Hi, our contract sprayers lose days every spring because the fields are too wet for a tractor. I'd like you to design a folding, battery-powered crop-spraying drone for them. It carries 70 kg of liquid (70 L) and puts it out at 25 L/min or more. One pack has to do one tank: at least 4 minutes in the air, starting full, with a fifth of the charge left. The field chargers are for 52 V packs, so that's fixed. With a full tank it must be able to pull 1.5 g to clear a hedge, and take a 2 g landing. Our insurer covers us up to 140 kg at take-off.

Opened up, it has to stand on a 3.5 m square pad. Folded, it goes into a pickup bed that is 1.2 m wide between the wheel arches and 1.5 m long, and two people lift it in. Folding it and swapping the pack must need no tools, and it has to know when an arm isn't locked. It flies mapped rows by itself, follows the ground and looks out for trees and wires. Everything gets wet with spray and fertiliser, so the electronics need IP67.

We're planning 20,000 a year, and it should cost us about 4,500 dollars to build, without the battery. We are a casting and moulding firm with our own machining. The toolroom doesn't build unscrewing moulds, and we have no laminating shop. Tell me early if a target pulls against the cost.

The designer's answer:

## What 70 litres asks of the machine

I allow 52 kg for the empty machine with its battery, so it takes off at 122 kg. The drives are sized for 127 kg, because such allowances rarely hold. For flight loads I use 1.6 g, a little over the brief.

- Hover: 127 × 9.81 / 4 = 311 N a rotor.
- Pull-up: 311 × 1.6 = 498 N a rotor.
- Rear arm, 845 mm from hinge to rotor: 498 × 0.845 = 421 N m at the hinge, before the arm's own weight is taken off.

## Four large rotors

| Layout | For | Against |
|---|---|---|
| Four rotors, 1.25 m | Four motors, controllers and hinges | No flight after a motor failure |
| Eight, in pairs on four arms | May survive a failure | Twice the motors and controllers; the lower rotors work in the upper ones' wake |
| Four rotors, 1.6 m | Ideal hover power falls to 1.25 / 1.6 = 78 % | Front and rear circles are 9 mm apart on these arms, so the arms must grow |

The cost aim decides for four. A failed motor then drops the machine, so the flight control keeps it inside the mapped field, below 10 m/s and 10 m of height, and must cut all drives within half a second, which is to be tested. It then flies on for up to 10 × (0.5 + √(2 × 10 / 9.81)) = 19 m. As it may also tumble, slide and throw parts, people stay about twice as far away, 40 m, while the rotors turn, and the mapped field ends as far from houses and roads. The rotors are 2 × (60 + 566) = 1,252 mm across. Ideal hover power is 311^1.5 / √(2 × 1.2 × 1.23) = 3.2 kW each. At an efficiency of 0.75 that is 4.3 kW, or 18.2 N m at 2,250 rpm.

A gearbox would allow a smaller motor but adds wear and oil. I use a direct-drive outrunner with a 155 × 25 mm stator. A radial fan on its bell draws air through the windings.

The blades teeter 3° each way on rubber pads, which keeps most of their flapping out of the shaft.

## Folding past each other

Folded, the front and rear arms lie along the same side of the machine. The front tubes are therefore at 568 mm and the rear ones at 374 mm. The side beams fall 17.5° to join the two ends. Front arms fold back 115°, rear arms forward 128°, and the blades fold along them, turned 14° outward. Folded straight back, a front blade would lie about 50 mm above each carrying grip, in the way of the hand.

Each knuckle turns on a 10 mm vertical pin between two cast cheeks. If the pin alone took the 421 N m, its bushes, 47.6 mm apart, would carry 8.8 kN each. On 10 × 11 mm that is 80 MPa, which a composite bush stands at rest. A lever hooks over a keeper pin and goes past dead centre. Two set screws in the knuckle take up the play. A switch in the knuckle feels a magnet in the lever only when the lever is home.

The arm tube is 52 mm outside and 48 inside. At the mouth of its socket it bears 498 × 743 / 3,780 = 98 MPa. In aluminium that is about the fatigue limit, and the four tubes would weigh 1.2 kg more. We don't laminate, so carbon tubes come cut and drilled.

## A frame that can be cast

Each cross member is a hollow box with the hinge cheeks in it. One casting couldn't be cored, so it is split at the arm's axis into two halves, lined up by dowels. The beams are 72 × 30 × 2 mm boxes. Four M8 screws and two spring pins hold each corner.

The legs are 25 × 1.5 mm tube. In a 2 g landing a rear foot takes about 675 N at a lever of about 80 mm to the leg's upper bend: 54 N m on 614 mm³, or 88 MPa against a yield of about 240.

## Tank, pumps and drops

The tank is the heaviest load, so it sits between the rotors, with the battery ahead of it. It rests in rubber seats on four load cells, which weigh what is left. Rotational moulding at 20 minutes a tank would take 6,700 hours a year, so the tank is blown.

Two pumps flank a filter at its foot. Each feeds a spinning disc under a rear rotor, whose downwash carries the drops into the crop.

| Axis | Needs | Has, rated / peak |
|---|---|---|
| Rotor | 18.9 N m to hover at the more loaded front; 28.4 at 1.5 g | 20 / 32 N m |
| Spray disc | 0.208 kg/s × 995 rad/s × 0.0431² = 0.38 N m at 9,500 rpm | 0.4 / 0.7 N m |
| Pump | 16 L/min at 1.7 bar is 45 W, or 0.036 N m at 12,000 rpm before losses | 0.1 / 0.2 N m |
| Camera tilt | Only a balanced 18 g camera | 0.05 / 0.15 N m |

Rotor and disc have only about 5 % in hand on their rated torque. The rotors reach theirs at 127 × 20 / 18.9 = 134 kg, so the heat of both motors must be measured at full load.

## One pack for one tank

Hovering and spraying draws about 4 × 95 + 2 × 10 + 2 × 3 = 406 A. With 41 Ah, four fifths of the charge last 41 × 0.8 / 406 × 60 = 4.8 minutes. A second pack would serve two tanks, but its cells add 12.6 kg, and with their case they take the 127 kg past 140.

The pack drops between flared guides onto a blade socket. Two spring plungers lock it.

## Materials and processes at 20,000 a year

| Pieces | Material | Process, and what it asks |
|---|---|---|
| Cross members, knuckles, latches, motor bases, bell tops, controller and avionics cases, battery tub | Aluminium A380 | Die casting; draft, and only fits, holes and threads are machined |
| Side beams | 6061-T6 | Extruded box, sawn and drilled |
| Legs, crossbar | 6061-T6 | Tube, sawn; the legs are bent in T4 and then aged |
| Shafts; rotor rings | 42CrMo4; S235 | Forged and turned; turned from tube |
| Blade clamps | 6061-T6 | Forged, pivots milled |
| Blades, pods, handles, clips, battery tray | PA6-GF30 | Moulded; thick roots cored |
| Nose, radar housing | ASA | Moulded; stands sunlight |
| Tank | HDPE | Blown, parted through the neck |
| Volutes, pump cups, impellers, spray discs | PP-GF30 | Moulded; stands the chemicals |

Without unscrewing moulds, the large threads on lid, neck, filter and union nuts are cut on a lathe. The knuckle, latch, motor and controller are the same on all four arms.

Bought: stators and magnets, 6004 bearings, cells, radars, cameras, satellite antennas, load cells, flow meter and valves.

## Leads through a hinge

Supply and bus leads pass beside the hinge pin in rubber liners. They make three open turns in the arm tube as slack for folding, and a rubber clamp holds them before the controller. The rear arms also carry the spray hose.

The rear end draws 210 A. Its plus and minus leads run 11 mm apart in the right beam, so that their fields nearly cancel at the compass on the crossbar.

## Building and servicing it

Legs and crossbar come first, then cross members, beams and what the beams carry. The arms are built aside, slid in between their cheeks and pinned. Electronics, nose, tank and battery follow, and the propellers go on last. The distribution boards drop out from below on trays. The tank lifts out after the battery, and a leg comes off with its sockets.

## Check against the brief

| Target | Verdict |
|---|---|
| 70 L | To be tested; estimated at 71.4 L to the brim; 71.4 − 0.5 − 70 = 0.9 L is spare, and even 2.1 mm more wall round the whole sump, about 0.3 m², takes only 0.6 L of it |
| 25 L/min | To be tested; the pumps should give 2 × 16 |
| 4 minutes, a fifth left | To be tested; 4.8 worked out |
| 52 V | Met, 14 cells |
| 1.5 g | Missed on the cross members' margin: they reach 150 × 1.5 / 1.6 = 141 MPa, against the 107 set below; the motors have 32 N m for 28.4, to be tested |
| 2 g landing | To be tested |
| 140 kg | To be weighed; 122 kg on the allowance, 127.5 on a piece-by-piece estimate, before the thicker castings and sump and the potting |
| 3.5 m square | Met, 3.14 × 2.86 m |
| Bed 1.2 × 1.5 m | Met, 1.03 × 1.16 m over the folded blades and motors |
| Two-person lift | Missed as drawn; a handle on each side, 26 to 29 kg each, and the front blades fold about 80 mm outside the grips, but the folded arm leaves only 28 mm for the fingers; the grips must be moved until gloved hands clear the arm, and the blades that they reach over, and the machine hangs level without its pack, which must come out first and leaves about (57.5 − 12.6) / 2 = 22.5 kg each, less half the pack's case |
| No tools | Met: levers, clips and plungers |
| Unlocked arm | To be tested; each arm has its switch |
| Rows, ground, obstacles | To be tested; the sensors are fitted |
| IP67 | Missed on the two distribution boards, which are only varnished and sit in a frame that isn't sealed; they must be made narrower, to leave room for a wall on their trays, and potted there, with sealed plugs, so a faulty one is replaced whole; room for the plugs and the heat at 406 A must still be checked; the battery's blade socket has no seal yet and needs one round its contacts; the gasketed cases and the bought sensors are to be tested |
| 4,500 dollars | Not costed; served by four rotors, castings and shared arm parts; to be priced before tools are ordered, as three radars, a lidar and two satellite antennas pull against it |

Weak spots, of which I accept only the last:

- At 1.6 g the cross members reach an estimated 150 MPa, against a yield of 160, at the front tongue roots and rear cable windows. The fatigue test starts there. A break would drop the machine, so both places must be thickened to stay under 160 / 1.5 = 107 MPa, a margin for pores and for the estimate, at some cost in weight.
- Blown from an even parison, the tank may thin to about 0.9 mm at the back of its sump. A split would drench people in spray, so the parison is thickened there, toward the 3 mm drawn. Measure the first ones, and thicken it further until a full tank stands the 2 g landing.
- About half a litre stays under the tank's outlet.

I haven't yet drawn the thicker cross members, the moved grips, the potted boards and the socket's seal into the model that follows. These four, the trial of the tank wall, the test of the drives' cut-off, the other tests named above and the pricing hold up its release.

design.py (build123d, millimetres) builds the pieces and their assembly, and ends with product, the parts list, where each made piece names the folder of its shop programs. Its other words: bodies: what moves as one, the first standing still; joins: how the copies of a body hold; joints: a tree, each at 0 in the pose drawn; stops: copies that meet at the end of a range; cables: drawn only; order: each copy with the way it comes from, and how far; show: about six seconds of the product at work; bends: pressed aside as the other moves; yearly: how many are made in a year; spec: the ratings, loads, sizes and flows of such a product; drives: what moves each axis; tools: tool points with their payload; balances: it walks, flies, swims or balances. Part 1 of 5:

FILE: design.py
"""Folding four-rotor crop sprayer. +x is the aircraft's left, the nose points to -y, the floor is z = 0."""
from functools import cache, partial
from math import atan2, cos, degrees, hypot, radians, sin, sqrt, tan

from build123d import *


# ---------------------------------------------------------------- main sizes
FRONT_ROTOR, REAR_ROTOR = (946, -804), (890, 804)
FRONT_LEVEL, REAR_LEVEL = 568, 374          # height of the arm tubes
FRONT_SWEEP, REAR_SWEEP = -28, 42.5         # arms, from abeam
FRONT_ARM, REAR_ARM = 772, 845              # hinge to rotor
FRONT_FOLD, REAR_FOLD = 115, 128
FRONT_SPIN, REAR_SPIN = 44.5, -65.5
TUBE_D, TUBE_BORE = 52, 48
SLOPE, BEAM_LEVEL = 17.5, 431               # the side beams fall to the rear
BEAM_IN, BEAM_OUT, BEAM_H, BEAM_WALL = 220, 250, 72, 2
BEAM_MIDDLE = (BEAM_IN + BEAM_OUT) / 2
DRAFT, LEAD_IN, BOARD_T = 1, 0.5, 1.6
GASKET_T, GASKET_GAP = 1.2, 0.8             # each lid seats on stops, and squeezes its foam gasket by a third
BUSH_D, BUSH_GRIP = 12, 0.03                # wrapped bushes, and their oversize in a reamed hole
PITCH = {3: 0.5, 4: 0.7, 5: 0.8, 6: 1, 8: 1.25, 10: 1.5}
CLEAR = {3: 3.4, 4: 4.5, 5: 5.5, 6: 6.6, 8: 9, 10: 11}
PILOT = {2.9: 2.3, 3.5: 2.8, 4.2: 3.4, 4.8: 3.8}   # for thread-forming screws in plastics

UP, DOWN, LEFT, RIGHT, AFT, FORE = (0, 0, 1), (0, 0, -1), (1, 0, 0), (-1, 0, 0), (0, 1, 0), (0, -1, 0)
SIDE = Plane.YZ                             # sketch in y, z; depth along x
FACE = Plane(origin=(0, 0, 0), x_dir=(0, 0, 1), z_dir=(0, 1, 0))   # sketch in z, x; depth along y
FRAME = Pos(0, 0, BEAM_LEVEL) * Rot(-SLOPE, 0, 0)                  # y runs along the beams


# ---------------------------------------------------------------- sketches and features
def polar(r, angle, x=0, y=0):
    return x + r * cos(radians(angle)), y + r * sin(radians(angle))


def around(r, count, start=0):
    return [polar(r, start + 360 * k / count) for k in range(count)]


def corners(x, y, cx=0, cy=0):
    return [(cx + i * x, cy + j * y) for i in (1, -1) for j in (1, -1)]


def spot(place, *point):
    """Where a point of a placed frame lies."""
    return tuple((place * Pos(*point)).position)


def way(place, direction):
    return tuple(round(v, 6) for v in Vector(spot(place, *direction)) - place.position)


def disc(d, x=0, y=0):
    return Face(Wire.make_circle(d / 2, Plane((x, y, 0))))


def discs(d, points):
    return [disc(d, *p) for p in points]


def gated(d, land):
    """A disc with a small flat at +x, where the die's gate is trimmed off."""
    return (disc(d) & rect(-d, sqrt(d * d - land * land) / 2, -d, d)).face()


def poly(points, r=0):
    face = Face(Wire.make_polygon([Vector(*p) for p in points]))
    return face.fillet_2d(r, face.vertices()) if r else face


def rect(x0, x1, y0, y1, r=0):
    return poly([(x0, y0), (x1, y0), (x1, y1), (x0, y1)], r)


def bar(a, b, width, r=0):
    """A strip from a to b."""
    angle = degrees(atan2(b[1] - a[1], b[0] - a[0]))
    return poly([polar(width / 2, angle + turn, *p) for p, turn in ((a, -90), (b, -90), (b, 90), (a, 90))], r)


def slot(a, b, width):
    """A strip from a to b, with round ends."""
    return (bar(a, b, width) + discs(width, (a, b))).face()


def lobe(a, b, width):
    """A boss at a, tied to a wall at b."""
    angle = degrees(atan2(b[1] - a[1], b[0] - a[0]))
    p, q, r, s = (polar(width / 2, angle + turn, *end) for end, turn in ((a, -90), (b, -90), (b, 90), (a, 90)))
    return Face(Wire([*Wire.make_polygon([p, q, r, s], False).edges(), Edge.make_three_point_arc(s, polar(-width / 2, angle, *a), p)]))


def prism(face, z0, z1, draft=DRAFT, on=Plane.XY):
    """The sketch from z0 to z1, narrowing toward z1."""
    run = on.z_dir * (z1 - z0)
    solid = Solid.extrude(on * face.moved(Pos(0, 0, z0)), run)
    walls = [f for f in solid.faces() if abs(f.normal_at().dot(on.z_dir)) < 0.5]
    return solid.draft(walls, Plane(on.origin + on.z_dir * z0, z_dir=run), draft) if draft else solid


def pad(faces, z0, z1, draft=DRAFT, on=Plane.XY, mode=Mode.ADD):
    add([prism(f, z0, z1, draft, on) for f in (faces if isinstance(faces, list) else [faces])], mode=mode)


def pocket(faces, z0, z1, draft=DRAFT, on=Plane.XY):
    pad(faces, z0, z1, draft, on, Mode.SUBTRACT)


def spun(profile, on=Plane.XY):
    """A profile of (radius, height) turned about the plane's normal."""
    return Solid.revolve(poly([(r, 0, z) for r, z in profile]), 360, Axis.Z).moved(on.location)


def turn(profile, on=Plane.XY, mode=Mode.ADD):
    add(spun(profile, on), mode=mode)


def ring(outer, inner, z0, z1):
    return [(inner / 2, z0), (outer / 2, z0), (outer / 2, z1), (inner / 2, z1)]


def faceted(facets, inside, radius, wall=0):
    """A block cut by facets (three points each, mirrored in x), with all edges rounded; with wall, the room in it."""
    block = Solid.make_box(2000, 2000, 2000, Plane(Vector(inside) - Vector(1000, 1000, 1000)))
    for facet in facets:
        a, b, c = map(Vector, facet)
        normal = (b - a).cross(c - a).normalized()
        normal *= 1 if normal.dot(a - Vector(inside)) > 0 else -1
        for s in (1, -1) if abs(normal.X) > 1e-6 else (1,):
            origin = a - normal * radius
            block = block.split(Plane((s * origin.X, origin.Y, origin.Z), z_dir=(s * normal.X, normal.Y, normal.Z)), Keep.BOTTOM)
    return block.solid().offset_3d([], radius - wall, kind=Kind.ARC)


def hole(at, along, d, depth, **more):
    return {"at": tuple(at), "along": tuple(along), "d": d, "depth": depth, **more}


def reamed(at, along, d, depth):
    return hole(at, along, d - 0.2, depth, ream=d)


def tapped(at, along, m, depth):
    return hole(at, along, round(m - PITCH[m], 1), depth + 3 * PITCH[m], tap=m, tap_depth=depth)


def drill(holes):
    tools = []
    for h in holes:
        r, depth = h.get("ream", h["d"]) / 2, h["depth"]
        mouth = [(h["tap"] / 2, 0), (h["tap"] / 2, h["tap_depth"]), (r, h["tap_depth"])] if "tap" in h else [(r, 0)]
        tools.append(spun([(0, 0), *mouth, (r, depth), (0, depth + 0.6 * r)], Plane(h["at"], z_dir=h["along"])))
    add(tools, mode=Mode.SUBTRACT)


def mirrored(part, about=Plane.YZ):
    with BuildPart() as twin:
        add(part)
        mirror(about=about, mode=Mode.REPLACE)
    return twin.part


# ---------------------------------------------------------------- standard parts
CAP_HEAD = {3: 5.5, 4: 7, 5: 8.5, 6: 10, 8: 13}
BUTTON_HEAD = {3: (5.7, 1.65), 4: (7.6, 2.2), 5: (9.5, 2.75), 6: (10.5, 3.3)}
PAN_HEAD = {2.9: (5.5, 2.4), 3.5: (6.6, 2.9), 4.2: (8, 3.5), 4.8: (9.1, 4)}
LOCK_NUT = {3: (5.5, 2.4, 4), 4: (7, 3.2, 5), 5: (8, 4.7, 6.2), 6: (10, 5.2, 7), 8: (13, 6.8, 9.2)}


def hexagon(flats):
    return poly(around(flats / sqrt(3), 6))


def make_cap_screw(m, length):
    r = CAP_HEAD[m] / 2
    with BuildPart() as screw:
        turn([(0, -length), (m * 0.38, -length), (m / 2, m * 0.12 - length), (m / 2, 0), (r, 0), (r, m * 0.9), (r * 0.9, m), (0, m)])
        pocket(hexagon(m * 0.8), m, m * 0.45, 0)
    return screw.part


def make_button_screw(m, length):
    r, high = BUTTON_HEAD[m][0] / 2, BUTTON_HEAD[m][1]
    with BuildPart() as screw:
        turn([(0, -length), (m * 0.38, -length), (m / 2, m * 0.12 - length), (m / 2, 0), (r, 0), (r, high * 0.15), (r * 0.8, high * 0.6), (r * 0.45, high), (0, high)])
        pocket(hexagon(m * 0.6), high, high * 0.4, 0)
    return screw.part


def make_tapping_screw(d, length):
    r, high = PAN_HEAD[d][0] / 2, PAN_HEAD[d][1]
    with BuildPart() as screw:
        turn([(0, -length), (d * 0.1, -length), (d / 2, d * 0.8 - length), (d / 2, 0), (r, 0), (r, high * 0.55), (r * 0.65, high), (0, high)])
        pocket([rect(-r / 2, r / 2, -0.35, 0.35), rect(-0.35, 0.35, -r / 2, r / 2)], high, high * 0.5, 0)
    return screw.part


def make_lock_nut(m):
    flats, body, high = LOCK_NUT[m]
    with BuildPart() as nut:
        pad(hexagon(flats), 0, body, 0)
        turn([(0, body), (flats * 0.47, body), (flats * 0.4, high), (0, high)])
        pocket(disc(m), 0, high, 0)
    return nut.part


def make_thin_nut(m, flats, high):
    with BuildPart() as nut:
        pad(hexagon(flats), 0, high, 0)
        pocket(disc(m), 0, high, 0)
    return nut.part


def make_grommet(bore, seat, wall, lip=2):
    """Rubber ring whose groove takes a wall that lies from z = 0 down."""
    r, flange = seat / 2, seat / 2 + lip
    with BuildPart() as grommet:
        turn([(bore / 2, lip), (flange - lip / 2, lip), (flange, 0), (r, 0), (r, -wall), (flange - lip / 4, -wall), (r, -wall - lip), (bore / 2, -wall - lip)])
    return grommet.part


def make_ring(outer, inner, high):
    """A washer, spacer or bearing ring, standing on z = 0."""
    with BuildPart() as piece:
        turn(ring(outer, inner, 0, high))
    return piece.part


def make_dowel(d, length):
    with BuildPart() as dowel:
        turn([(0, 0), (d / 2 - 0.4, 0), (d / 2, 0.8), (d / 2, length - 0.8), (d / 2 - 0.4, length), (0, length)])
    return dowel.part


def make_shoulder_screw(d, length, m, thread, head, high):
    with BuildPart() as screw:
        turn([(0, -length - thread), (m / 2 - 0.6, -length - thread), (m / 2, 0.6 - length - thread), (m / 2, -length), (d / 2 - 0.02, -length),
              (d / 2 - 0.02, 0), (head / 2, 0), (head / 2, high - 0.8), (head / 2 - 0.8, high), (0, high)])
        pocket(hexagon(d / 2), high, high / 2, 0)
    return screw.part


def make_flanged_bush(bore, outer, length, flange):
    """The flange stands on z = 0, the sleeve points down."""
    with BuildPart() as bush:
        turn([(bore / 2 + 0.02, 1 - length), (outer / 2, 1 - length), (outer / 2, 0), (flange / 2, 0), (flange / 2, 1), (bore / 2 + 0.02, 1)])
    return bush.part


def make_wave_washer(outer, inner, sheet, high):
    """Three waves, at its working height."""
    wave = (high - sheet) / 2
    rims = [Edge.make_spline([(*polar(d / 2, a), wave + wave * cos(radians(3 * a))) for a in range(0, 360, 10)], periodic=True) for d in (inner, outer)]
    with BuildPart() as washer:
        extrude(Face.make_surface_from_curves(*rims), sheet, UP)
    return washer.part


def make_set_screw(m, length):
    with BuildPart() as screw:
        turn([(0, -length), (m * 0.4, -length), (m / 2, m * 0.1 - length), (m / 2, 0), (0, 0)])
        pocket(hexagon(m / 2), 0, -m / 2, 0)
    return screw.part


def make_gasket(outer, inner, lugs, screws, stop_d, z):
    """Die-cut frame on a rim at z, with a hole for the stop at each screw."""
    low = z + (GASKET_GAP - GASKET_T) / 2
    with BuildPart() as gasket:
        pad(outer, low, low + GASKET_T, 0)
        pocket(inner, low, low + GASKET_T, 0)
        if lugs:
            pad(lugs, low, low + GASKET_T, 0)
        pocket(discs(stop_d + 0.2, screws), low, low + GASKET_T, 0)
    return gasket.part


def make_patch(d):
    """Self-adhesive membrane over a vent hole"""
    with BuildPart() as patch:
        pad(disc(d), 0, 0.3, 0)
    return patch.part


def make_o_ring(bore, cord):
    with BuildPart() as seal:
        Torus((bore + cord) / 2, cord / 2)
    return seal.part


# ---------------------------------------------------------------- motor; origin where its axis meets the tube's, x outward
BASE_Z, BASE_D, BASE_WALL = 56, 166, 3
SADDLE_X, SADDLE_Y, CLAMP_GAP = 41, 30, 1
CLAMP_SCREWS = corners(36.5, 30.5)
POD_SCREWS, POD_FLOOR, POD_WALL = corners(20, 20), -31, 2.2
BEARING_D, BEARING_BORE, BEARING_W = 42, 20, 12      # 6004
BEARING_SEAT = BEARING_D - 0.02                      # N7, for the hub runs warm
LOW_BEARING, HIGH_BEARING, HUB_TOP = 46, 74, 90.5
CLIP_Z, CLIP_W, CLIP_GROOVE = HIGH_BEARING + BEARING_W, 1.85, 44.5   # DIN 472, 42 x 1.75
STATOR_D, STATOR_BORE, STATOR_Z, STATOR_H, SLOTS, POLES = 155, 80, 63, 25, 36, 42
STATOR_SCREWS, STATOR_SEAT, COIL_END = around(45, 6), STATOR_Z + STATOR_H - 1, 3
STATOR_SPIGOT, SPIGOT_H, CUT_STOCK = STATOR_BORE - 0.02, 4, 0.3        # both centring spigots are cast oversize, and milled
BELL_D, BELL_BORE, BELL_LOW, BELL_Z, BELL_WALL = 164, 160, 61, 97, 3
BELL_TOP, BELL_SPIGOT, BELL_SPIGOT_H = BELL_Z + BELL_WALL, BELL_BORE - 0.05, 5
FAN_R, FAN_EYE, FAN_LOW, FAN_RIM, FAN_CROWN, FAN_SLOTS = 102, 42, 93, 106, 110, 72
FAN_SCREWS, FAN_SEAT = around(88, 4, 45), 102.5
YOKE_SCREWS, YOKE_DECK, PILOT_D = corners(19, 11), 104, 16
TEETER_Z, TEETER, CHEEK_IN, CHEEK_OUT = 126, 3, 18, 25.2
BUFFER_X, BUFFER_D, LUG_Y, LUG_D = 31, 12, 12, 6     # the pads, and the lugs that stop the teeter
CLAMP_LOW, CLAMP_DECK, CLAMP_HALF = 113, 119, 18
FORK_HALF, FORK_LOW = CLAMP_HALF + 1.05, CLAMP_LOW - 1   # milled: the bushes' flanges centre the propeller to 0.05
LUG_TOP = TEETER_Z - (TEETER_Z - CLAMP_LOW) / cos(radians(TEETER)) - (BUFFER_X + LUG_D / 2) * tan(radians(TEETER))
BOLT_X, BOSS_D, EYE_H, WASHER_T, WAVE_H = 60, 16, 12, 1, 0.7
BOSS_TOP = CLAMP_DECK + EYE_H + 2 * WASHER_T + WAVE_H
BOLT_SEAT, BOSS_PILOT = BOSS_TOP + 5, 1.5            # the bosses reach into the upper clamp, and centre it

MOTOR_BASE_HOLES = ([tapped((x, y, STATOR_Z), DOWN, 4, 13) for x, y in STATOR_SCREWS]
                    + [tapped((x, y, CLAMP_GAP), UP, 4, 10) for x, y in CLAMP_SCREWS])


def sector(r0, r1, middle, half):
    return poly([polar(r0, middle - half + 3), polar(r1, middle - half), polar(r1, middle), polar(r1, middle + half), polar(r0, middle + half - 3)], 3)


def tube_room(x0, x1, d=TUBE_D):
    pocket(disc(d), x0, x1, 0, SIDE)


def make_motor_base(machined=True):
    """Carries the stator and the bearings, and is the upper half of the clamp on the tube."""
    deck = BASE_Z + BASE_WALL
    with BuildPart() as base:
        pad(gated(BASE_D, 26), BASE_Z, deck)
        pad(rect(-SADDLE_X, SADDLE_X, -SADDLE_Y - 4, SADDLE_Y + 4, 4), BASE_Z, CLAMP_GAP)
        pocket(rect(6 - SADDLE_X, SADDLE_X - 6, -SADDLE_Y - 0.5, SADDLE_Y + 0.5, 5), CLAMP_GAP, BASE_Z)
        pad(discs(10, CLAMP_SCREWS), BASE_Z, CLAMP_GAP)
        tube_room(-60, 60)
        pad(disc(50), BASE_Z, LOW_BEARING - 3, 2)
        pad(disc(52), deck, HUB_TOP)
        turn([(36.5, deck), (40.5, deck), (STATOR_BORE / 2 + CUT_STOCK, STATOR_Z + SPIGOT_H), (37, STATOR_Z + SPIGOT_H)])
        pad([lobe(polar(45, a), polar(38.4, a), 9) for a in range(0, 360, 60)], deck, STATOR_Z + CUT_STOCK, 2)
        pad([bar(polar(24, a), polar(38, a), 3) for a in range(0, 360, 60)], deck, STATOR_Z + 2, 2)
        pocket([sector(56, 74, a, 20) for a in range(0, 360, 60)], deck, BASE_Z, 3)
        pocket(disc(37), HUB_TOP, LOW_BEARING - 3)
        pocket(disc(BEARING_D - 0.6), HUB_TOP, LOW_BEARING + 0.4)
        if machined:
            pocket(disc(BEARING_SEAT), HUB_TOP, LOW_BEARING, 0)
            pocket(disc(BEARING_SEAT + 2 * LEAD_IN), HUB_TOP, HUB_TOP - LEAD_IN, 45)
            pocket(disc(CLIP_GROOVE), CLIP_Z, CLIP_Z + CLIP_W, 0)
            r, top = STATOR_SPIGOT / 2, STATOR_Z + SPIGOT_H
            turn([(r, STATOR_Z), (r + 12, STATOR_Z), (r + 12, top), (r - LEAD_IN, top), (r, top - LEAD_IN)], mode=Mode.SUBTRACT)
            drill(MOTOR_BASE_HOLES)
    return base.part


CRADLE_SEAT = -9
CRADLE_HOLES = ([hole((x, y, -CLAMP_GAP), DOWN, CLEAR[4], 10) for x, y in CLAMP_SCREWS]
                + [tapped((x, y, POD_FLOOR), UP, 3, 8.5) for x, y in POD_SCREWS])
PEG_D = 6


def make_cradle(machined=True):
    """The lower half of that clamp."""
    with BuildPart() as cradle:
        pad(rect(-SADDLE_X, SADDLE_X, -SADDLE_Y, SADDLE_Y, 3), -CLAMP_GAP, POD_FLOOR + 1)
        pad(disc(TUBE_D + 7), -SADDLE_X - 1, SADDLE_X + 1, 0, SIDE, Mode.INTERSECT)
        pocket(discs(8.2, CLAMP_SCREWS), POD_FLOOR, CRADLE_SEAT)
        pad(discs(9, CLAMP_SCREWS), -CLAMP_GAP, CRADLE_SEAT, 2)
        pad(discs(8, POD_SCREWS), -12, POD_FLOOR, 1.5)
        tube_room(-60, 60)
        pad(disc(PEG_D), -TUBE_D / 2 - 1, 3 - TUBE_D / 2, 2)
        if machined:
            drill(CRADLE_HOLES)
    return cradle.part


def make_pod():
    """The black cup round the clamp, with a sunk panel in each side."""
    low = POD_FLOOR - POD_WALL
    with BuildPart() as pod:
        pad(rect(-53, 47, -38.6, 38.6, 8), BASE_Z, low)
        fillet(pod.faces().sort_by(Axis.Z)[0].edges(), 5)
        with BuildPart(mode=Mode.SUBTRACT) as room:
            pad(rect(POD_WALL - 53, 47 - POD_WALL, POD_WALL - 38.6, 38.6 - POD_WALL, 8 - POD_WALL), BASE_Z, POD_FLOOR)
            fillet(room.faces().sort_by(Axis.Z)[0].edges(), 5 - POD_WALL)
        pocket([disc(TUBE_D + 0.6), poly([(26.3, 0), (27.4, BASE_Z), (-27.4, BASE_Z), (-26.3, 0)])], -60, -45, 0, SIDE)
        pocket([rect(-14, 26, s * 36.5, s * 45) for s in (1, -1)], low, BASE_Z)
        pocket(discs(CLEAR[3], POD_SCREWS), POD_FLOOR, low, 0)
    return pod.part


def make_circlip():
    """DIN 472, as it sits in its groove"""
    with BuildPart() as clip:
        turn(ring(CLIP_GROOVE - 0.1, 37.5, 0, 1.75))
        pocket(rect(10, 25, -4, 4), 0, 1.75, 0)
    return clip.part


def make_stator():
    """Laminated stack with its 36 coils"""
    top = STATOR_Z + STATOR_H
    with BuildPart() as stator:
        turn(ring(101, STATOR_BORE, STATOR_Z, top))
        for a in range(0, 360, 360 // SLOTS):
            spoke = Plane.XY.rotated((0, 0, a))
            add(prism(rect(50, 75, -2.5, 2.5), STATOR_Z, top, 0, spoke).fuse(
                prism(rect(75, STATOR_D / 2 - 0.2, -5.5, 5.5), STATOR_Z, top, 0, spoke),
                prism(poly([(52, -4), (74, -5.9), (74, 5.9), (52, 4)]), STATOR_Z - COIL_END, top + COIL_END, 0, spoke)))
        pocket(discs(CLEAR[4], STATOR_SCREWS), top, STATOR_Z, 0)
        pocket(discs(7.5, STATOR_SCREWS), top, STATOR_SEAT, 0)
    return stator.part


def make_magnet_ring():
    """42 magnets on their spacer comb"""
    with BuildPart() as magnets:
        turn(ring(BELL_BORE - 0.1, STATOR_D + 1.2, STATOR_Z - 1, STATOR_Z + STATOR_H + 1))
        pocket([bar(polar(77, 360 * k / POLES), polar(79.3, 360 * k / POLES), 1.5) for k in range(POLES)], STATOR_Z - 1, STATOR_Z + STATOR_H + 1, 0)
    return magnets.part


ROTOR_RING = [(BELL_BORE / 2, BELL_LOW), (BELL_D / 2 - 1, BELL_LOW), (BELL_D / 2, BELL_LOW + 1), (BELL_D / 2, BELL_Z), (BELL_BORE / 2, BELL_Z)]


def make_rotor_ring():
    """The magnets' back iron, bonded to the bell top; the finished bell is balanced with putty."""
    with BuildPart() as bell:
        turn(ROTOR_RING)
    return bell.part


BELL_HOLES = ([reamed((0, 0, BELL_TOP), DOWN, PILOT_D, 6)] + [hole((x, y, BELL_TOP), DOWN, CLEAR[5], 5) for x, y in YOKE_SCREWS]
              + [tapped((x, y, BELL_TOP), DOWN, 3, 8.5) for x, y in FAN_SCREWS])


def make_bell_top(machined=True):
    """Spoked wheel between shaft and rotor ring."""
    with BuildPart() as top:
        pad(gated(188, 20), BELL_Z, BELL_TOP)
        turn([(76.9, BELL_Z), (BELL_BORE / 2 + CUT_STOCK + 0.1, BELL_Z), (BELL_BORE / 2 + CUT_STOCK, BELL_Z - BELL_SPIGOT_H), (77.3, BELL_Z - BELL_SPIGOT_H)])
        pad(discs(7.5, FAN_SCREWS), BELL_Z, BELL_Z - 4, 3)
        pad([bar(polar(30, a), polar(78, a), 3.5) for a in range(0, 360, 60)], BELL_Z, BELL_Z - 3.5, 3)
        pocket([sector(46, 73, a, 22) for a in range(30, 360, 60)], BELL_Z, BELL_TOP, 3)
        if machined:
            drill(BELL_HOLES)
            r, low = BELL_SPIGOT / 2, BELL_Z - BELL_SPIGOT_H
            turn([(r, BELL_Z), (r + 2, BELL_Z), (r + 2, low), (r - LEAD_IN, low), (r, low + LEAD_IN)], mode=Mode.SUBTRACT)
    return top.part


SHAFT_END, SHAFT_SHOULDER, FLANGE_Z = LOW_BEARING + 0.5, HIGH_BEARING + BEARING_W, BELL_Z - 6
JOURNAL = BEARING_BORE + 0.01                        # k5
SHAFT = [(0, SHAFT_END), (9.4, SHAFT_END), (JOURNAL / 2, SHAFT_END + 0.6), (JOURNAL / 2, SHAFT_SHOULDER), (13, SHAFT_SHOULDER), (13, FLANGE_Z), (28, FLANGE_Z),
         (28, BELL_Z), (PILOT_D / 2 - 0.02, BELL_Z), (PILOT_D / 2 - 0.02, YOKE_DECK - 1.5), (PILOT_D / 2 - 0.52, YOKE_DECK - 1), (0, YOKE_DECK - 1)]
SHAFT_HOLES = [tapped((0, 0, SHAFT_END), UP, 8, 19)] + [tapped((x, y, BELL_Z), DOWN, 5, 8) for x, y in YOKE_SCREWS]


def make_motor_shaft():
    with BuildPart() as shaft:
        turn(SHAFT)
        drill(SHAFT_HOLES)
    return shaft.part


def make_fan_cover():
    """The grey disc: a radial fan with a slotted rim."""
    with BuildPart() as fan:
        turn([(FAN_EYE, FAN_CROWN), (FAN_R - 2, FAN_RIM + 0.5), (FAN_R - 0.3, FAN_RIM - 0.6), (FAN_R, FAN_LOW), (FAN_R - 2, FAN_LOW),
              (FAN_R - 2.4, FAN_RIM - 1.6), (FAN_EYE, FAN_CROWN - 2)])
        pad([bar(polar(58, a), polar(96, a), 1.6) for a in range(0, 360, 30)], FAN_CROWN, BELL_TOP + 0.3)
        turn([(FAN_EYE, FAN_CROWN), (FAN_R - 2, FAN_RIM + 0.5), (FAN_R - 2, FAN_CROWN + 1), (FAN_EYE, FAN_CROWN + 1)], mode=Mode.SUBTRACT)
        pad(discs(10, FAN_SCREWS), FAN_RIM + 0.5, BELL_TOP)
        pocket(discs(6.4, FAN_SCREWS), FAN_CROWN, FAN_SEAT)
        pocket(discs(CLEAR[3], FAN_SCREWS), FAN_SEAT, BELL_TOP, 0)
        pocket([bar(polar(FAN_R - 3.5, a), polar(FAN_R + 1, a), 3) for a in (360 * (k + 0.5) / FAN_SLOTS for k in range(FAN_SLOTS))], FAN_LOW, FAN_RIM - 2.5, 2)
    return fan.part


YOKE_HOLES = ([reamed((0, 0, YOKE_DECK), DOWN, PILOT_D, 7), reamed((0, -CHEEK_OUT, TEETER_Z), AFT, 10, 2 * CHEEK_OUT + 3)]
              + [hole((x, y, YOKE_DECK), DOWN, CLEAR[5], 6) for x, y in YOKE_SCREWS])


def make_yoke(machined=True):
    """Two cheeks on a disc, for the teeter pin."""
    outline = poly([(BELL_TOP - 9, -23.5), (135, -22), (145, -9), (145, 9), (135, 22), (BELL_TOP - 9, 23.5)], 5)
    with BuildPart() as yoke:
        pad([rect(-25, 25, s * CHEEK_IN, s * CHEEK_OUT) for s in (1, -1)], YOKE_DECK, 146)
        pad(outline, -30, 30, 0, FACE, Mode.INTERSECT)
        pad(gated(78, 10), BELL_TOP, YOKE_DECK)
        pocket([disc(BUFFER_D + 0.1, s * BUFFER_X) for s in (1, -1)], YOKE_DECK, YOKE_DECK - 1, 0)
        pad(discs(LUG_D + 0.25, corners(BUFFER_X, LUG_Y)), YOKE_DECK, LUG_TOP)
        if machined:
            pocket(rect(-30, 30, -FORK_HALF, FORK_HALF), 146, FORK_LOW, 0)
            drill(YOKE_HOLES)
    return yoke.part


def make_teeter_pin():
    with BuildPart() as pin:
        add(make_shoulder_screw(10, 50, 8, 13, 16, 4))
        pad(rect(-10.5, 10.5, -8.5, 8.5, 5.5), 0, 4, 0)
        pocket(hexagon(5), 4, 1, 0)
    return pin.part


def make_buffer():
    """Rubber pad under the blade clamp"""
    with BuildPart() as buffer:
        pad(disc(BUFFER_D), 0, CLAMP_LOW - YOKE_DECK + 1.2, 0)
    return buffer.part


def clamp_outline(inset=0):
    return rect(inset - BOLT_X - CLAMP_HALF, BOLT_X + CLAMP_HALF - inset, inset - CLAMP_HALF, CLAMP_HALF - inset, CLAMP_HALF - 1 - inset)


BOLTS = [(BOLT_X, 0), (-BOLT_X, 0)]
BOSS_END = BOSS_TOP + BOSS_PILOT
LOWER_CLAMP_HOLES = [tapped((x, y, BOSS_END), DOWN, 8, BOSS_END - CLAMP_LOW + 3) for x, y in BOLTS]
UPPER_CLAMP_HOLES = [hole((x, y, BOLT_SEAT), DOWN, 8.5, 8) for x, y in BOLTS] + [reamed((0, -CLAMP_HALF, TEETER_Z), AFT, BUSH_D, 2 * CLAMP_HALF + 3)]


def make_lower_clamp(machined=True):
    """Its two bosses are the blades' pivots."""
    with BuildPart() as clamp:
        pad(clamp_outline(), CLAMP_DECK, CLAMP_LOW, 3)
        if machined:
            pad(discs(BOSS_D - 0.1, BOLTS), CLAMP_DECK, BOSS_END, 0)
            drill(LOWER_CLAMP_HOLES)
        else:
            pad(discs(BOSS_D + 3, BOLTS), CLAMP_DECK, BOSS_END, 3)
    return clamp.part


def make_upper_clamp(machined=True):
    """Peaked bridge over the blade roots, with the teeter bore."""
    roof = poly([(BOSS_TOP - 20, -90), (BOLT_SEAT + 3.5, -90), (BOLT_SEAT + 3.5, -42), (151, 0), (BOLT_SEAT + 3.5, 42), (BOLT_SEAT + 3.5, 90), (BOSS_TOP - 20, 90)], 12)
    with BuildPart() as clamp:
        pad(clamp_outline(), BOSS_TOP, 152, 3)
        pad(roof, -30, 30, 0, FACE, Mode.INTERSECT)
        pad(rect(-19, 19, -CLAMP_HALF - 1, CLAMP_HALF + 1, 5), BOSS_TOP, CLAMP_DECK, 3)
        pocket([rect(s * (BOLT_X - 20), s * (BOLT_X + 14), -14, 14, 12) for s in (1, -1)], 145, BOLT_SEAT, 7)
        pad([bar(polar(8, a, x), polar(15.5, a, x), 3) for x, _ in BOLTS for a in (55, 125, 235, 305)], BOLT_SEAT, BOLT_SEAT + 3, 7)
        if machined:
            pocket([rect(-25, 25, s * CLAMP_HALF, s * 25) for s in (1, -1)], BOSS_TOP, CLAMP_DECK, 0)
            pocket(discs(BOSS_D, BOLTS), BOSS_TOP, BOSS_END, 0)
            drill(UPPER_CLAMP_HOLES)
    return clamp.part


# Blade sections: distance from the bolt, leading edge, trailing edge, pitch angle, thickness, camber, droop
BLADE = [(6, 14, -14, 0, 11.4, 0, 0), (24, 21, -22, 2, 11.6, 0, -0.3), (46, 27, -38, 9, 10.6, 1.2, -2), (74, 30, -46, 15, 8.8, 3.6, -3.6), (110, 30, -47, 17, 7.4, 5, -4.4),
         (160, 28, -45, 17, 6.6, 4.6, -4), (225, 25, -40, 16, 6.6, 4, -1.5), (300, 22, -35, 14.5, 6.3, 3.2, 3), (385, 18, -29, 13, 5.4, 2.6, 7.5),
         (475, 14, -23, 12, 4.2, 2, 11.5), (566, 8, -17, 11, 2.8, 1.2, 15)]
EYE_D, EYE_FLAT, EDGE_LAND = 32, 6, 1
ROOT_SKIN, ROOT_SLOT_W, EYE_GROOVE = 4.6, 2.2, (12.9, 2, 2.6)   # the thick root is cored from below, along its load, and the eye is grooved
ROOT_SLOTS = [(23, 42, 105), (16.8, 19, 160), (10.2, 8.5, 165), (3.4, 10, 165), (-3.4, 10, 145), (-10.2, 8.5, 115), (-16.8, 32, 84)]   # across the chord, from, to


def aerofoil(x, lead, trail, angle, thick, camber, droop):
    steps = [k / 8 for k in range(9)]

    def skin(side):
        swell = lambda t: (thick - EDGE_LAND) / 2 * sin(radians(180 * t ** 0.55)) ** 0.8 if 0 < t < 1 else 0
        ys = [lead + (trail - lead) * t for t in steps]
        return [Vector(x, y, y * tan(radians(angle)) - droop + camber * 4 * t * (1 - t) + side * (EDGE_LAND / 2 + swell(t))) for t, y in zip(steps, ys)]

    back, belly = skin(1), skin(-1)
    return Wire([Edge.make_spline(back, parameters=steps), Edge.make_line(back[-1], belly[-1]),
                 Edge.make_spline(belly[::-1], parameters=steps), Edge.make_line(belly[0], back[0])])


@cache
def make_blade_ccw():
    """9 to 12 % thick, so that it holds its pitch to 4,400 rpm; origin in the middle of the eye. The neck rises at the angle at which the blade cones in flight."""
    half, (r, width, web) = EYE_H / 2, EYE_GROOVE
    groove = (disc(2 * r + width) - disc(2 * r - width) - poly([(0, 0), polar(60, 66), polar(60, -66)])).face()
    with BuildPart() as blade:
        for s in (1, -1):
            pad(gated(EYE_D, EYE_FLAT).rotate(Axis.Z, 180), 0, s * half)
        add(Solid.make_loft([aerofoil(*row) for row in BLADE]))
        under_skin = blade.part.moved(Pos(0, 0, -ROOT_SKIN))
        add([prism(slot((x0, y), (x1, y), ROOT_SLOT_W), -10, 16, 0.6) & under_skin for y, x0, x1 in ROOT_SLOTS], mode=Mode.SUBTRACT)
        for s in (1, -1):
            pocket(groove, s * half, s * web)
        pocket(disc(BOSS_D + 0.15), -half, half, 0)
    return blade.part


def make_blade_cw():
    return mirrored(make_blade_ccw(), Plane.XZ)


# ---------------------------------------------------------------- speed controller; same origin as the motor
ESC_IN, ESC_OUT, ESC_Y, ESC_LOW, ESC_FLOOR, ESC_RIM, ESC_TOP = -286, -146, 30, 8, 31, 45, 65
ESC_ROOM, ESC_ROOM_Y, ESC_CEILING = (-268, -158), 25.2, ESC_TOP - 2.6
ESC_SCREWS = [(x, y) for x in (-276, -158) for y in (30.5, -30.5)]
ESC_LID_SCREWS, ESC_LID_SEAT, STOP_D = [(-277, 12), (-277, -12), (-150, 20), (-150, -20)], ESC_RIM + GASKET_GAP + 2.2, 5.4
ESC_BOARD_X, ESC_BOARD_Z, ESC_BOARD = -214, 35, (104, 48, 2)
ESC_BOARD_SCREW, ESC_STAGE = (48, 20), (ESC_BOARD_X + 14.5, ESC_BOARD_X + 43.5)   # the power stage lies on the case's floor
ESC_BOARD_SCREWS = corners(*ESC_BOARD_SCREW, ESC_BOARD_X)
ESC_INLET, PHASE_Z, PHASES = (-266, -244), 39, (-8.5, 0, 8.5)
ESC_SUPPLY, ESC_BUS_X, ESC_SENSOR_X, ESC_PHASE_X, ESC_LEAD = (-41, 9), -46, -37, 47.5, 4.5   # holes for the leads, from the middle of the board
ESC_TERMINALS = [(ESC_SUPPLY[0], s * ESC_SUPPLY[1]) for s in (1, -1)] + [(ESC_PHASE_X, y) for y in PHASES]
ESC_CASE_HOLES = ([tapped((x, y, ESC_LOW), UP, 4, 11) for x, y in ESC_SCREWS] + [tapped((x, y, ESC_RIM), DOWN, 3, 7) for x, y in ESC_LID_SCREWS]
                  + [tapped((x, y, ESC_BOARD_Z), DOWN, 3, 6.5) for x, y in ESC_BOARD_SCREWS])


def make_esc_case(machined=True):
    """Finned tray that sits astride the tube."""
    with BuildPart() as case:
        pad(rect(ESC_IN, ESC_OUT, -ESC_Y, ESC_Y, 5), ESC_RIM, ESC_LOW)
        pad(discs(9, ESC_SCREWS), ESC_RIM, ESC_LOW)
        pocket(discs(4.6, ESC_SCREWS), ESC_RIM, ESC_LOW + 17, 1.5)
        pocket(rect(ESC_ROOM[0], ESC_OUT - 9.5, -ESC_ROOM_Y, ESC_ROOM_Y, 1.5), ESC_RIM, ESC_FLOOR, 1.5)
        pocket(rect(ESC_IN + 4, ESC_OUT - 4, -26, 26, 3), ESC_LOW, ESC_FLOOR - 3, 2)
        pocket([rect(ESC_IN + 3, ESC_ROOM[0] - 3, y0, y1, 1.5) for y0, y1 in ((-26, -15.2), (-8.8, 8.8), (15.2, 26))], ESC_RIM, ESC_FLOOR, 2)
        pocket([rect(x - 1.9, x + 1.9, s * 27.6, s * 32) for x in range(-263, -168, 6) for s in (1, -1)], ESC_LOW, ESC_RIM - 5, 0.7)
        pad(discs(7.4, ESC_BOARD_SCREWS), ESC_FLOOR, ESC_BOARD_Z, 3)
        pad(discs(7.4, ESC_BOARD_SCREWS), ESC_FLOOR, ESC_FLOOR - 7, 3)
        pad(rect(*ESC_STAGE, -23, 23, 2), ESC_FLOOR, ESC_BOARD_Z - 1, 3)
        pocket(rect(*ESC_INLET, -14, 14, 5), ESC_FLOOR, ESC_FLOOR - 3, 3)
        pocket(rect(ESC_ROOM[1] - 2, ESC_OUT + 2, -13.5, 13.5), ESC_RIM, PHASE_Z - 5, 2)
        tube_room(ESC_IN - 1, ESC_OUT + 1)
        if machined:
            drill(ESC_CASE_HOLES)
    return case.part


def make_esc_lid():
    (x0, x1), low = ESC_ROOM, ESC_RIM + GASKET_GAP
    with BuildPart() as lid:
        pad(rect(ESC_IN + 3, ESC_OUT - 0.5, -28.5, 28.5, 4), low, ESC_LID_SEAT)
        pad(rect(x0 - 2, x1 + 2, -27, 27, 4), ESC_LID_SEAT, ESC_TOP, 4)
        chamfer(lid.faces().sort_by(Axis.Z)[-1].edges(), 2)
        pocket(rect(x0, x1, -25, 25, 3), low, ESC_CEILING, 4)
        pocket(rect(-255, -208, -20, 20, 2), ESC_TOP, ESC_TOP - 0.6, 3)
        pad(discs(STOP_D, ESC_LID_SCREWS), low, ESC_RIM)
        pocket(discs(CLEAR[3], ESC_LID_SCREWS), ESC_LID_SEAT, ESC_RIM, 0)
    return lid.part


def make_esc_gasket():
    return make_gasket(rect(ESC_IN + 3, ESC_OUT - 0.5, -28.5, 28.5, 4), rect(ESC_ROOM[0], ESC_OUT - 9.5, -ESC_ROOM_Y, ESC_ROOM_Y, 1.5), [], ESC_LID_SCREWS, STOP_D, ESC_RIM)


def make_thermal_pad():
    """Under the power stage"""
    with BuildPart() as mat:
        pad(rect(*ESC_STAGE, -22.5, 22.5), ESC_BOARD_Z - 1, ESC_BOARD_Z + 0.25, 0)
    return mat.part


def make_inlet_grommet():
    """Seals the four leads in the case's floor, and keeps them off the edge of the tube's slot."""
    x0, x1 = ESC_INLET
    with BuildPart() as grommet:
        pad(rect(x0 - 0.8, x1 + 0.8, -15, 15, 5), ESC_FLOOR, ESC_FLOOR + 1, 0)
        pad(rect(x0, x1, -14, 14, 5), ESC_FLOOR, ESC_FLOOR - 3, 0)
        pad(rect(x0 + 0.2, x1 - 0.2, -13.8, 13.8, 8), ESC_FLOOR - 3, 18, 0)
        leads = [(LOOM["supply"][0], *p) for p in ESC_TERMINALS[:2]] + [(LOOM["bus"][0], ESC_BUS_X, 0), (SENSOR_LEAD[0], ESC_SENSOR_X, 0)]
        pocket([disc(d, ESC_BOARD_X + x, y) for d, x, y in leads], ESC_FLOOR + 1, 18, 0)
    return grommet.part


def make_phase_grommet():
    """Seals the three phase leads where they leave the case."""
    with BuildPart() as grommet:
        pad(rect(ESC_ROOM[1], ESC_OUT + 10, -13.5, 13.5), ESC_RIM, PHASE_Z - 5, 2)
        pocket([disc(6.2, y, PHASE_Z) for y in PHASES], ESC_ROOM[1] - 1, ESC_OUT + 11, 0, SIDE)
    return grommet.part


SADDLE_SPAN, SADDLE_SEAT, HOSE_X, HOSE_D, PLUG_X = (-298, -104), 0, -140, 12, -88      # the hose is 9 inside


def make_esc_saddle():
    """The black strap under the tube, with the lug for the blade tie."""
    top = ESC_LOW - 0.5
    with BuildPart() as saddle:
        pad([disc(TUBE_D + 5), poly([(28.5, 0), (28.7, top), (-28.7, top), (-28.5, 0)])], SADDLE_SPAN[0] - 2, SADDLE_SPAN[1] + 2, 0, SIDE)
        pad(rect(*SADDLE_SPAN, -40, 40), top, -45, mode=Mode.INTERSECT)
        pocket(discs(8.2, ESC_SCREWS), -30, SADDLE_SEAT)
        pad(discs(9, ESC_SCREWS), top, SADDLE_SEAT)
        pad(rect(-254, -208, -8, 8, 3), -20, -37, 2)
        pocket(rect(-251.5, -210.5, -5.5, 5.5, 1.5), -37, -28.6, 2)
        pocket(rect(-238, -222, -12, 12), -37, -33, 15)
        pocket([disc(TUBE_D), poly([(26, 0), (26.2, top), (-26.2, top), (-26, 0)])], SADDLE_SPAN[0] - 1, SADDLE_SPAN[1] + 1, 0, SIDE)
        pocket(discs(CLEAR[4], ESC_SCREWS), top, SADDLE_SEAT, 0)
        pocket(rect(HOSE_X - 16, HOSE_X + 8, -8, 8, 7), -30, -20)
    return saddle.part


def make_lead_tray():
    """Lies on the tube under the phase leads."""
    with BuildPart() as tray:
        pad(disc(TUBE_D + 4.4), ESC_OUT, -50, 0, SIDE)
        pad(rect(ESC_OUT + 1, -54, -40, 40), 8, 45, mode=Mode.INTERSECT)
        pad([rect(ESC_OUT + 2, -55, s * 15, s * 17.2) for s in (1, -1)], 18, 33)
        tube_room(ESC_OUT, -50, TUBE_D + 0.1)
    return tray.part


# ---------------------------------------------------------------- arm; origin on the tube's axis beside the hinge pin, +y the side that it folds to
PIN_Y, PIN_D, ROOT_Z, ROOT_Y, ROOT_TAIL = 14, 10, 29.3, 30, -18
FLANGE_X, FLANGE_T, FLANGE_H, SEAT_X, ROOT_END, PEG_X, PEG_Y = 48, 7, 42, 40, 102, 74, 32
STOP_Y, STOP_Z, CHEEK_FRONT = -21, 34.5, 47.2        # two set screws take up the latch's play
KEEPER, LATCH_PIVOT, LATCH_PIN, LUG_Z = (20, -39), (-20, -37.5), 8, 12
LATCH_BACK, LATCH_HALF, CATCH_BALL, CATCH_RING = -17.5, 20, 9.1, 2.3

LATCH_OPEN, SOCKET_D = {"Front": 47.3, "Rear": 44.6}, TUBE_D + 0.1
SENSOR_X, SENSOR_Y, MAGNET_Y = 91, -31, -38          # the arm sensor feels a magnet in the latch only when that is home
TUBE_PAST = 42                                       # beyond the motor's axis
ARM_ROOT_HOLES = [reamed((0, PIN_Y, ROOT_Z), DOWN, BUSH_D, 2 * ROOT_Z + 3), hole((*KEEPER, LUG_Z + 1), DOWN, LATCH_PIN + 0.1, 2 * LUG_Z + 3),
                  hole((SENSOR_X, SENSOR_Y, 0), AFT, 6.1, 7)]
ARM_ROOT_HOLES += [h for s in (1, -1) for h in (tapped((PEG_X, s * PEG_Y, 0), (0, -s, 0), 5, 8), tapped((FLANGE_X + FLANGE_T, STOP_Y, s * STOP_Z), RIGHT, 6, FLANGE_T + 2))]
ROOT_BORE = [(0, ROOT_TAIL - 1), (20.8, ROOT_TAIL - 1), (21.8, SEAT_X + 0.4), (24.6, SEAT_X + 0.4), (25.7, ROOT_END + 1), (0, ROOT_END + 1)]


def pin_cores(s, reach=ROOT_Z + 1):
    """The cored leads for the hinge bush and the keeper."""
    return [prism(disc(10.6, 0, PIN_Y), s * 5, s * reach, -1), prism(disc(6.6, *KEEPER), 0, s * reach, -2)]


def make_arm_root(machined=True):
    """Ribbed knuckle with the socket for the tube; the set screws in its flange butt on hardened buttons in the cheeks."""
    frame = rect(-ROOT_Z - 0.05, ROOT_Z + 0.05, ROOT_TAIL, FLANGE_X + 1, 2)
    spokes = [bar((26, x), (-26, FLANGE_X - x), 2.4) for x in (0, FLANGE_X / 2, FLANGE_X)] + [bar((26, 0), (-26, 0), 2.4), bar((0, 0), (0, FLANGE_X), 2.4)]
    spokes += [bar((z, ROOT_TAIL + 3), (z, 0), 2.4) for z in (-15, -5, 5, 15)]
    with BuildPart() as root:
        for s in (1, -1):
            pad(frame, 0, s * ROOT_Y, on=FACE)
            pad(rect(-FLANGE_H, FLANGE_H, FLANGE_X, FLANGE_X + FLANGE_T, 0.8), 0, s * ROOT_Y, on=FACE)
            pocket(rect(-25, 25, ROOT_TAIL + 4, FLANGE_X - 1, 2), s * ROOT_Y, s * 12, on=FACE)
            pad(spokes + discs(6.6, corners(24.4, 30, 0, 16.5)) + discs(9, [(23, 0.5), (-23, 0.5)]), s * 12, s * (ROOT_Y - 1), on=FACE)
        turn([(0, ROOT_TAIL + 2), (25, ROOT_TAIL + 2), (25, SEAT_X - 8), (28.6, SEAT_X - 3), (28.6, FLANGE_X + 2), (29.3, FLANGE_X + 2), (29.3, ROOT_END), (0, ROOT_END)], SIDE)
        pad([disc(18, 0, PIN_Y), poly([(-9.2, 4), (9.2, 4), (8.95, PIN_Y), (-8.95, PIN_Y)])], 2 - ROOT_Z, ROOT_Z - 2, 0)
        for s in (1, -1):
            pad(rect(s * (LUG_Z - 6.2), s * (LUG_Z + 0.1), KEEPER[0] - 11, KEEPER[0] + 11, 2), -20, KEEPER[1] - 8, on=FACE)
            pad(disc(13, 0, PEG_X), s * 26, s * PEG_Y, 3, FACE)
        pad(disc(11, 0, SENSOR_X), -26, SENSOR_Y, 3, FACE)
        turn(ROOT_BORE, SIDE, Mode.SUBTRACT)
        add(pin_cores(1) + pin_cores(-1), mode=Mode.SUBTRACT)
        if machined:
            tube_room(SEAT_X, ROOT_END, SOCKET_D)
            pocket(disc(SOCKET_D + 2 * LEAD_IN), ROOT_END, ROOT_END - LEAD_IN, 45, SIDE)
            drill(ARM_ROOT_HOLES)
    return root.part


def make_knuckle_liner():
    """Rubber bell mouth in the knuckle's tail, round which the loom bends when the arm is folded."""
    with BuildPart() as liner:
        turn([(19, ROOT_TAIL + 10), (20.9, ROOT_TAIL + 10), (20.9, ROOT_TAIL), (24.5, ROOT_TAIL), (24.5, ROOT_TAIL - 3), (19, ROOT_TAIL - 3)], SIDE)
        fillet(liner.faces().sort_by(Axis.X)[0].edges(), 2.5)
    return liner.part


def make_arm_tube(arm):
    """Woven carbon tube, cut and drilled by its maker."""
    with BuildPart() as tube:
        turn(ring(TUBE_D, TUBE_BORE, SEAT_X, arm + TUBE_PAST), SIDE)
        pocket([disc(5.2, 0, PEG_X), disc(6.2, 0, SENSOR_X)], -30, 30, 0, FACE)
        pocket(rect(arm + ESC_INLET[0] - 22, arm + ESC_INLET[1], -14, 14, 8), 10, 30, 0)
        pocket(disc(PEG_D + 0.1, arm), -30, -10, 0)
        if arm == REAR_ARM:
            pocket([rect(arm + HOSE_X - 24, arm + HOSE_X + 8, -8, 8, 7), disc(12.1, arm + PLUG_X)], -30, -10, 0)
    return tube.part


LOOM_X = (-356, -348)                                # from the motor
LOOM = {"supply": (7, -2, 8.5), "bus": (4.5, 2, 0), "hose": (HOSE_D, -11, 0), "atomizer": (5, -11, 10)}   # diameter, y and z of what runs through the knuckle, in a braided sleeve
SENSOR_LEAD = (2.5, 9, 0)                            # it runs outward to the controller


def make_loom_clamp():
    """Rubber bung in the tube: it grips the leads behind their slack, so that folding doesn't pull at their ends."""
    with BuildPart() as bung:
        pad(disc(TUBE_BORE + 0.6), *LOOM_X, 0, SIDE)
        pocket([disc(d, y, s * z) for d, y, z in (*LOOM.values(), SENSOR_LEAD) for s in ((1, -1) if z else (1,))], *LOOM_X, 0, SIDE)
    return bung.part


COLLAR_X, COLLAR_W = -511, 50                        # from the motor
COLLAR_BOLT, EAR_T = 31.5, 4.6
COLLAR_HOLES = [hole((0, COLLAR_BOLT, 6), DOWN, CLEAR[3], 12)]


def make_collar(machined=True):
    """Slit band that saves the tube from the straps."""
    with BuildPart() as collar:
        for s in (1, -1):
            pad(disc(TUBE_D + 4.4), 0, s * COLLAR_W / 2, 0.5, SIDE)
            pad([rect(26.5, 36, k * 0.6, k * EAR_T, 1) for k in (1, -1)], 0, s * 11, 0.5, SIDE)
            turn([(0, 0), (TUBE_D / 2, 0), (TUBE_D / 2 + 0.25, s * COLLAR_W / 2), (0, s * COLLAR_W / 2)], SIDE, Mode.SUBTRACT)
        pocket(poly([(-0.6, 0), (-0.9, 26), (0.9, 26), (0.6, 0), (0.9, -26), (-0.9, -26)]), 20, 40, 0, FACE)
        if machined:
            drill(COLLAR_HOLES)
    return collar.part


LATCH_HOLES = [hole((0, 0, LATCH_HALF), DOWN, LATCH_PIN + 0.1, 2 * LATCH_HALF + 2)]
CATCH_X, LATCH_MAGNET = PEG_X - LATCH_PIVOT[0], (SENSOR_X - LATCH_PIVOT[0], MAGNET_Y - LATCH_PIVOT[1])


def make_latch(machined=True):
    """Origin on its pivot. The hooks draw the keeper home and take it past dead centre."""
    back, top, reach, floor = LATCH_BACK, 7, KEEPER[0] - LATCH_PIVOT[0], KEEPER[1] - LATCH_PIVOT[1] - LATCH_PIN / 2
    side = poly([(-7.6, back), (119, back), (118.5, back + 4), (80, back + 5), (reach + 14, top), (-3, top), (-7.2, 3)])
    notch = poly([(reach - 6.2, top + 1), (reach - 5.6, floor), (reach + 3.95, floor), (reach + 4.1, 3), (reach + 6.6, top + 1)])
    with BuildPart() as latch:
        pad(rect(-LATCH_HALF, LATCH_HALF, -9, 120), back, top, on=FACE)
        pad(side, -30, 30, 0, mode=Mode.INTERSECT)
        pocket(rect(-LUG_Z - 0.5, LUG_Z + 0.5, -12, 124), top, back + 4, on=FACE)
        pocket(notch, -30, 30, 0)
        pad(disc(17.6, 0, CATCH_X), back + 3, CATCH_RING, on=FACE)
        pocket(disc(12.2, 0, CATCH_X), CATCH_RING, CATCH_RING - 4, on=FACE)
        pocket(disc(9.4, 0, CATCH_X), CATCH_RING - 4, back + 4, on=FACE)
        x, y = LATCH_MAGNET
        pad(disc(10.5, 0, x), back + 3, y, on=FACE)
        pocket(disc(6.2, 0, x), y, y - 3, on=FACE)
        pocket(disc(4.4, 0, x), y - 3, back + 4, on=FACE)
        if machined:
            drill(LATCH_HOLES)
    return latch.part


def make_ball_stud():
    """It snaps through the latch's rubber ring, and its tip pegs the tube."""
    with BuildPart() as stud:
        turn([(0, -8), (2.5, -8), (2.5, 0), (2, 0), (2, CATCH_BALL), (0, CATCH_BALL)])
        pad(hexagon(7), 0, 2, 0)
        with Locations((0, 0, CATCH_BALL)):
            Sphere(4)
    return stud.part


# ---------------------------------------------------------------- atomizer; same origin as the motor above it
PLATE_TOP, STALK_TOP, STALK_LOW, HEAD_TOP, HEAD_FLOOR, DISC_TOP = POD_FLOOR - POD_WALL, -48, -197, -201, -220, -222
STALK_PLATE_HOLES = [hole((x, y, PLATE_TOP), DOWN, CLEAR[3], 6) for x, y in POD_SCREWS] + [tapped((0, 0, STALK_TOP), UP, 6, 17)]
STALK_RING, HEAD_SCREW_Z, HEAD_SCREWS, SPINNER_SCREWS = -184, -190, (90, 270), around(11, 3)
SPINNER_SHAFT, SPINNER_END, STALK_PORT_D, STALK_PORT_Z = 6, DISC_TOP - 7.5, 7, -105
SPINNER_SQUARE = 4.5                                 # across the flats of the shaft's end, which drives the disc
FEED_AT, FEED_WAY, SPINNER_TOP = (-37, 0, -207), (cos(radians(40)), 0, -sin(radians(40))), HEAD_FLOOR + 72
STALK_HOLES = ([hole((*polar(28, a), HEAD_SCREW_Z), (*polar(-1, a), 0), CLEAR[3], 4.6) for a in HEAD_SCREWS] + [hole((-22, 0, STALK_PORT_Z), LEFT, STALK_PORT_D, 10)])
HEAD_HOLES = ([tapped((*polar(24, a), HEAD_SCREW_Z), (*polar(-1, a), 0), 3, 7) for a in HEAD_SCREWS] + [hole(FEED_AT, FEED_WAY, 8.1, 28)])


def make_stalk_plate(machined=True):
    with BuildPart() as plate:
        pad(rect(-26, 26, -26, 26, 6), PLATE_TOP, PLATE_TOP - 4)
        pad(disc(13), PLATE_TOP - 4, STALK_TOP, 2)
        pocket(disc(4.6), STALK_TOP, PLATE_TOP - 2.5, 2)
        turn([(12, PLATE_TOP - 4), (15.6, PLATE_TOP - 4), (15, STALK_TOP), (12.6, STALK_TOP)])
        if machined:
            drill(STALK_PLATE_HOLES)
    return plate.part


def make_stalk(machined=True):
    """A cone with a ring and a tab above its skirt."""
    with BuildPart() as stalk:
        turn([(3.3, STALK_TOP), (14.5, STALK_TOP), (24.5, -176), (26.2, -178), (26.3, STALK_RING + 2.5), (28.9, STALK_RING + 2.5), (29, STALK_RING), (27, STALK_RING), (26.8, STALK_LOW),
              (24, STALK_LOW), (23.7, -179), (22.2, -176), (12.4, STALK_TOP - 3), (3.3, STALK_TOP - 3)])
        pad(rect(25, 39, -8, 8, 3), STALK_RING, STALK_RING + 2.5)
        if machined:
            drill(STALK_HOLES)
    return stalk.part


def make_atomizer_head(machined=True):
    """Holds the motor, and passes its heat to the feed pipe, which runs through its corner onto the disc."""
    with BuildPart() as head:
        turn([(4, HEAD_FLOOR), (27, HEAD_FLOOR), (27.6, HEAD_FLOOR + 1.5), (28, HEAD_TOP), (23.9, HEAD_TOP), (23.6, -184), (21.4, -184), (21, HEAD_FLOOR + 2.5), (4, HEAD_FLOOR + 2.5)])
        pad([bar(polar(18.2, a), polar(22.4, a), 7.4) for a in HEAD_SCREWS], HEAD_FLOOR + 2, -185)
        turn([(22.7, HEAD_FLOOR), (26, HEAD_FLOOR), (25.7, HEAD_FLOOR + 12), (23.1, HEAD_FLOOR + 12)], mode=Mode.SUBTRACT)
        pocket(discs(CLEAR[3], SPINNER_SCREWS), HEAD_FLOOR + 3, HEAD_FLOOR, 0)
        if machined:
            drill(HEAD_HOLES)
    return head.part


def make_feed_pipe():
    with BuildPart() as pipe:
        turn([(3.5, -15), (4.3, -15), (5.1, -10), (4.7, -10), (4.7, -1.5), (7, -1.5), (7, 0), (4, 0), (4, 21), (3.5, 21)])
    return pipe.part


def make_spinner_case():
    """The atomizer's motor"""
    with BuildPart() as case:
        turn(ring(36, SPINNER_SHAFT + 0.2, HEAD_FLOOR + 2.5, SPINNER_TOP))
        pocket(discs(3, SPINNER_SCREWS), HEAD_FLOOR + 2.5, HEAD_FLOOR + 9, 0)
    return case.part


def shaft_square(play=0):
    half = (SPINNER_SQUARE + play) / 2
    return (disc(SPINNER_SHAFT + play) & rect(-half, half, -half, half)).face()


def make_spinner_shaft():
    with BuildPart() as shaft:
        pad(disc(SPINNER_SHAFT), SPINNER_TOP - 2, DISC_TOP - 1.5, 0)
        pad(shaft_square(), DISC_TOP - 1.5, SPINNER_END, 0)
        pocket(disc(3), SPINNER_END, SPINNER_END + 8, 0)
    return shaft.part


def make_spray_disc():
    """The liquid runs out between its vanes and leaves the rim as drops."""
    with BuildPart() as spray:
        turn([(0, DISC_TOP - 2), (5.4, DISC_TOP - 2), (5.6, DISC_TOP - 4), (28, DISC_TOP - 4), (43, DISC_TOP - 13), (43.1, DISC_TOP - 15), (42, DISC_TOP - 15),
              (27.5, DISC_TOP - 6.2), (5.6, DISC_TOP - 6.2), (5.4, DISC_TOP - 13), (0, DISC_TOP - 13)])
        pad([bar(polar(27, a), polar(31, a), 1.4) for a in range(0, 360, 15)], DISC_TOP - 6, DISC_TOP + 0.5)
        pocket(shaft_square(0.1), DISC_TOP - 2, SPINNER_END, 0)
        pocket(disc(CLEAR[3]), SPINNER_END, SPINNER_END - 2.5, 0)
        pocket(disc(6.6), DISC_TOP - 13, SPINNER_END - 2.5)
    return spray.part


def make_m12_plug(stub):
    """Sealed panel connector, whose shoulder is at z = 0."""
    with BuildPart() as plug:
        turn([(0, stub), (6, stub), (6, 0), (8.5, 0), (8.5, -16), (5.5, -16), (5.5, -22), (8, -22), (8, -38), (4, -44), (0, -44)])
    return plug.part


# ---------------------------------------------------------------- cross members: x and y as in the aircraft, z from the joint of the halves
SHIM_T, BUTTON_T = 0.25, 1.2                         # the shims are picked to suit the fork as it is cast
CHEEK_Z, DECK_Z, RIB_Z, TONGUE_T = ROOT_Z + 1.05 + SHIM_T, 34, 40, 7
BUTTON_SEAT = CHEEK_FRONT - (STOP_Z - 4) * tan(radians(DRAFT))
WINDOW_X, WINDOW_Y, WINDOW_W, WINDOW_H = -26, -8, 32, 30   # for the loom, in the wall behind the knuckle


class End:
    """The front or the rear of the frame. way: +1 where the middle of the aircraft lies toward +y."""

    def __init__(self, name, rotor, level, sweep, arm, fold, way, outer, inner, beam, bolts, pins, tongue, leg, leg_bolts):
        self.name, self.rotor, self.level, self.sweep, self.arm, self.fold, self.way = name, rotor, level, sweep, arm, fold, way
        self.outer, self.inner, self.beam, self.bolts, self.leg, self.leg_bolts = outer, inner, beam, bolts, leg, leg_bolts
        self.pins, self.tongue, self.dowel = pins, tongue, (181, outer + way * 6.5)
        self.middle = (outer + inner) / 2
        self.root = polar(-arm, sweep, *rotor)
        self.screws = [(146, outer + way * 10), (196, outer + way * 10), (214, beam - way * 9)]

    def at(self, along, across):
        """From the left arm's own sizes to the plan."""
        return polar(across * self.way, self.sweep + 90, *polar(along, self.sweep, *self.root))
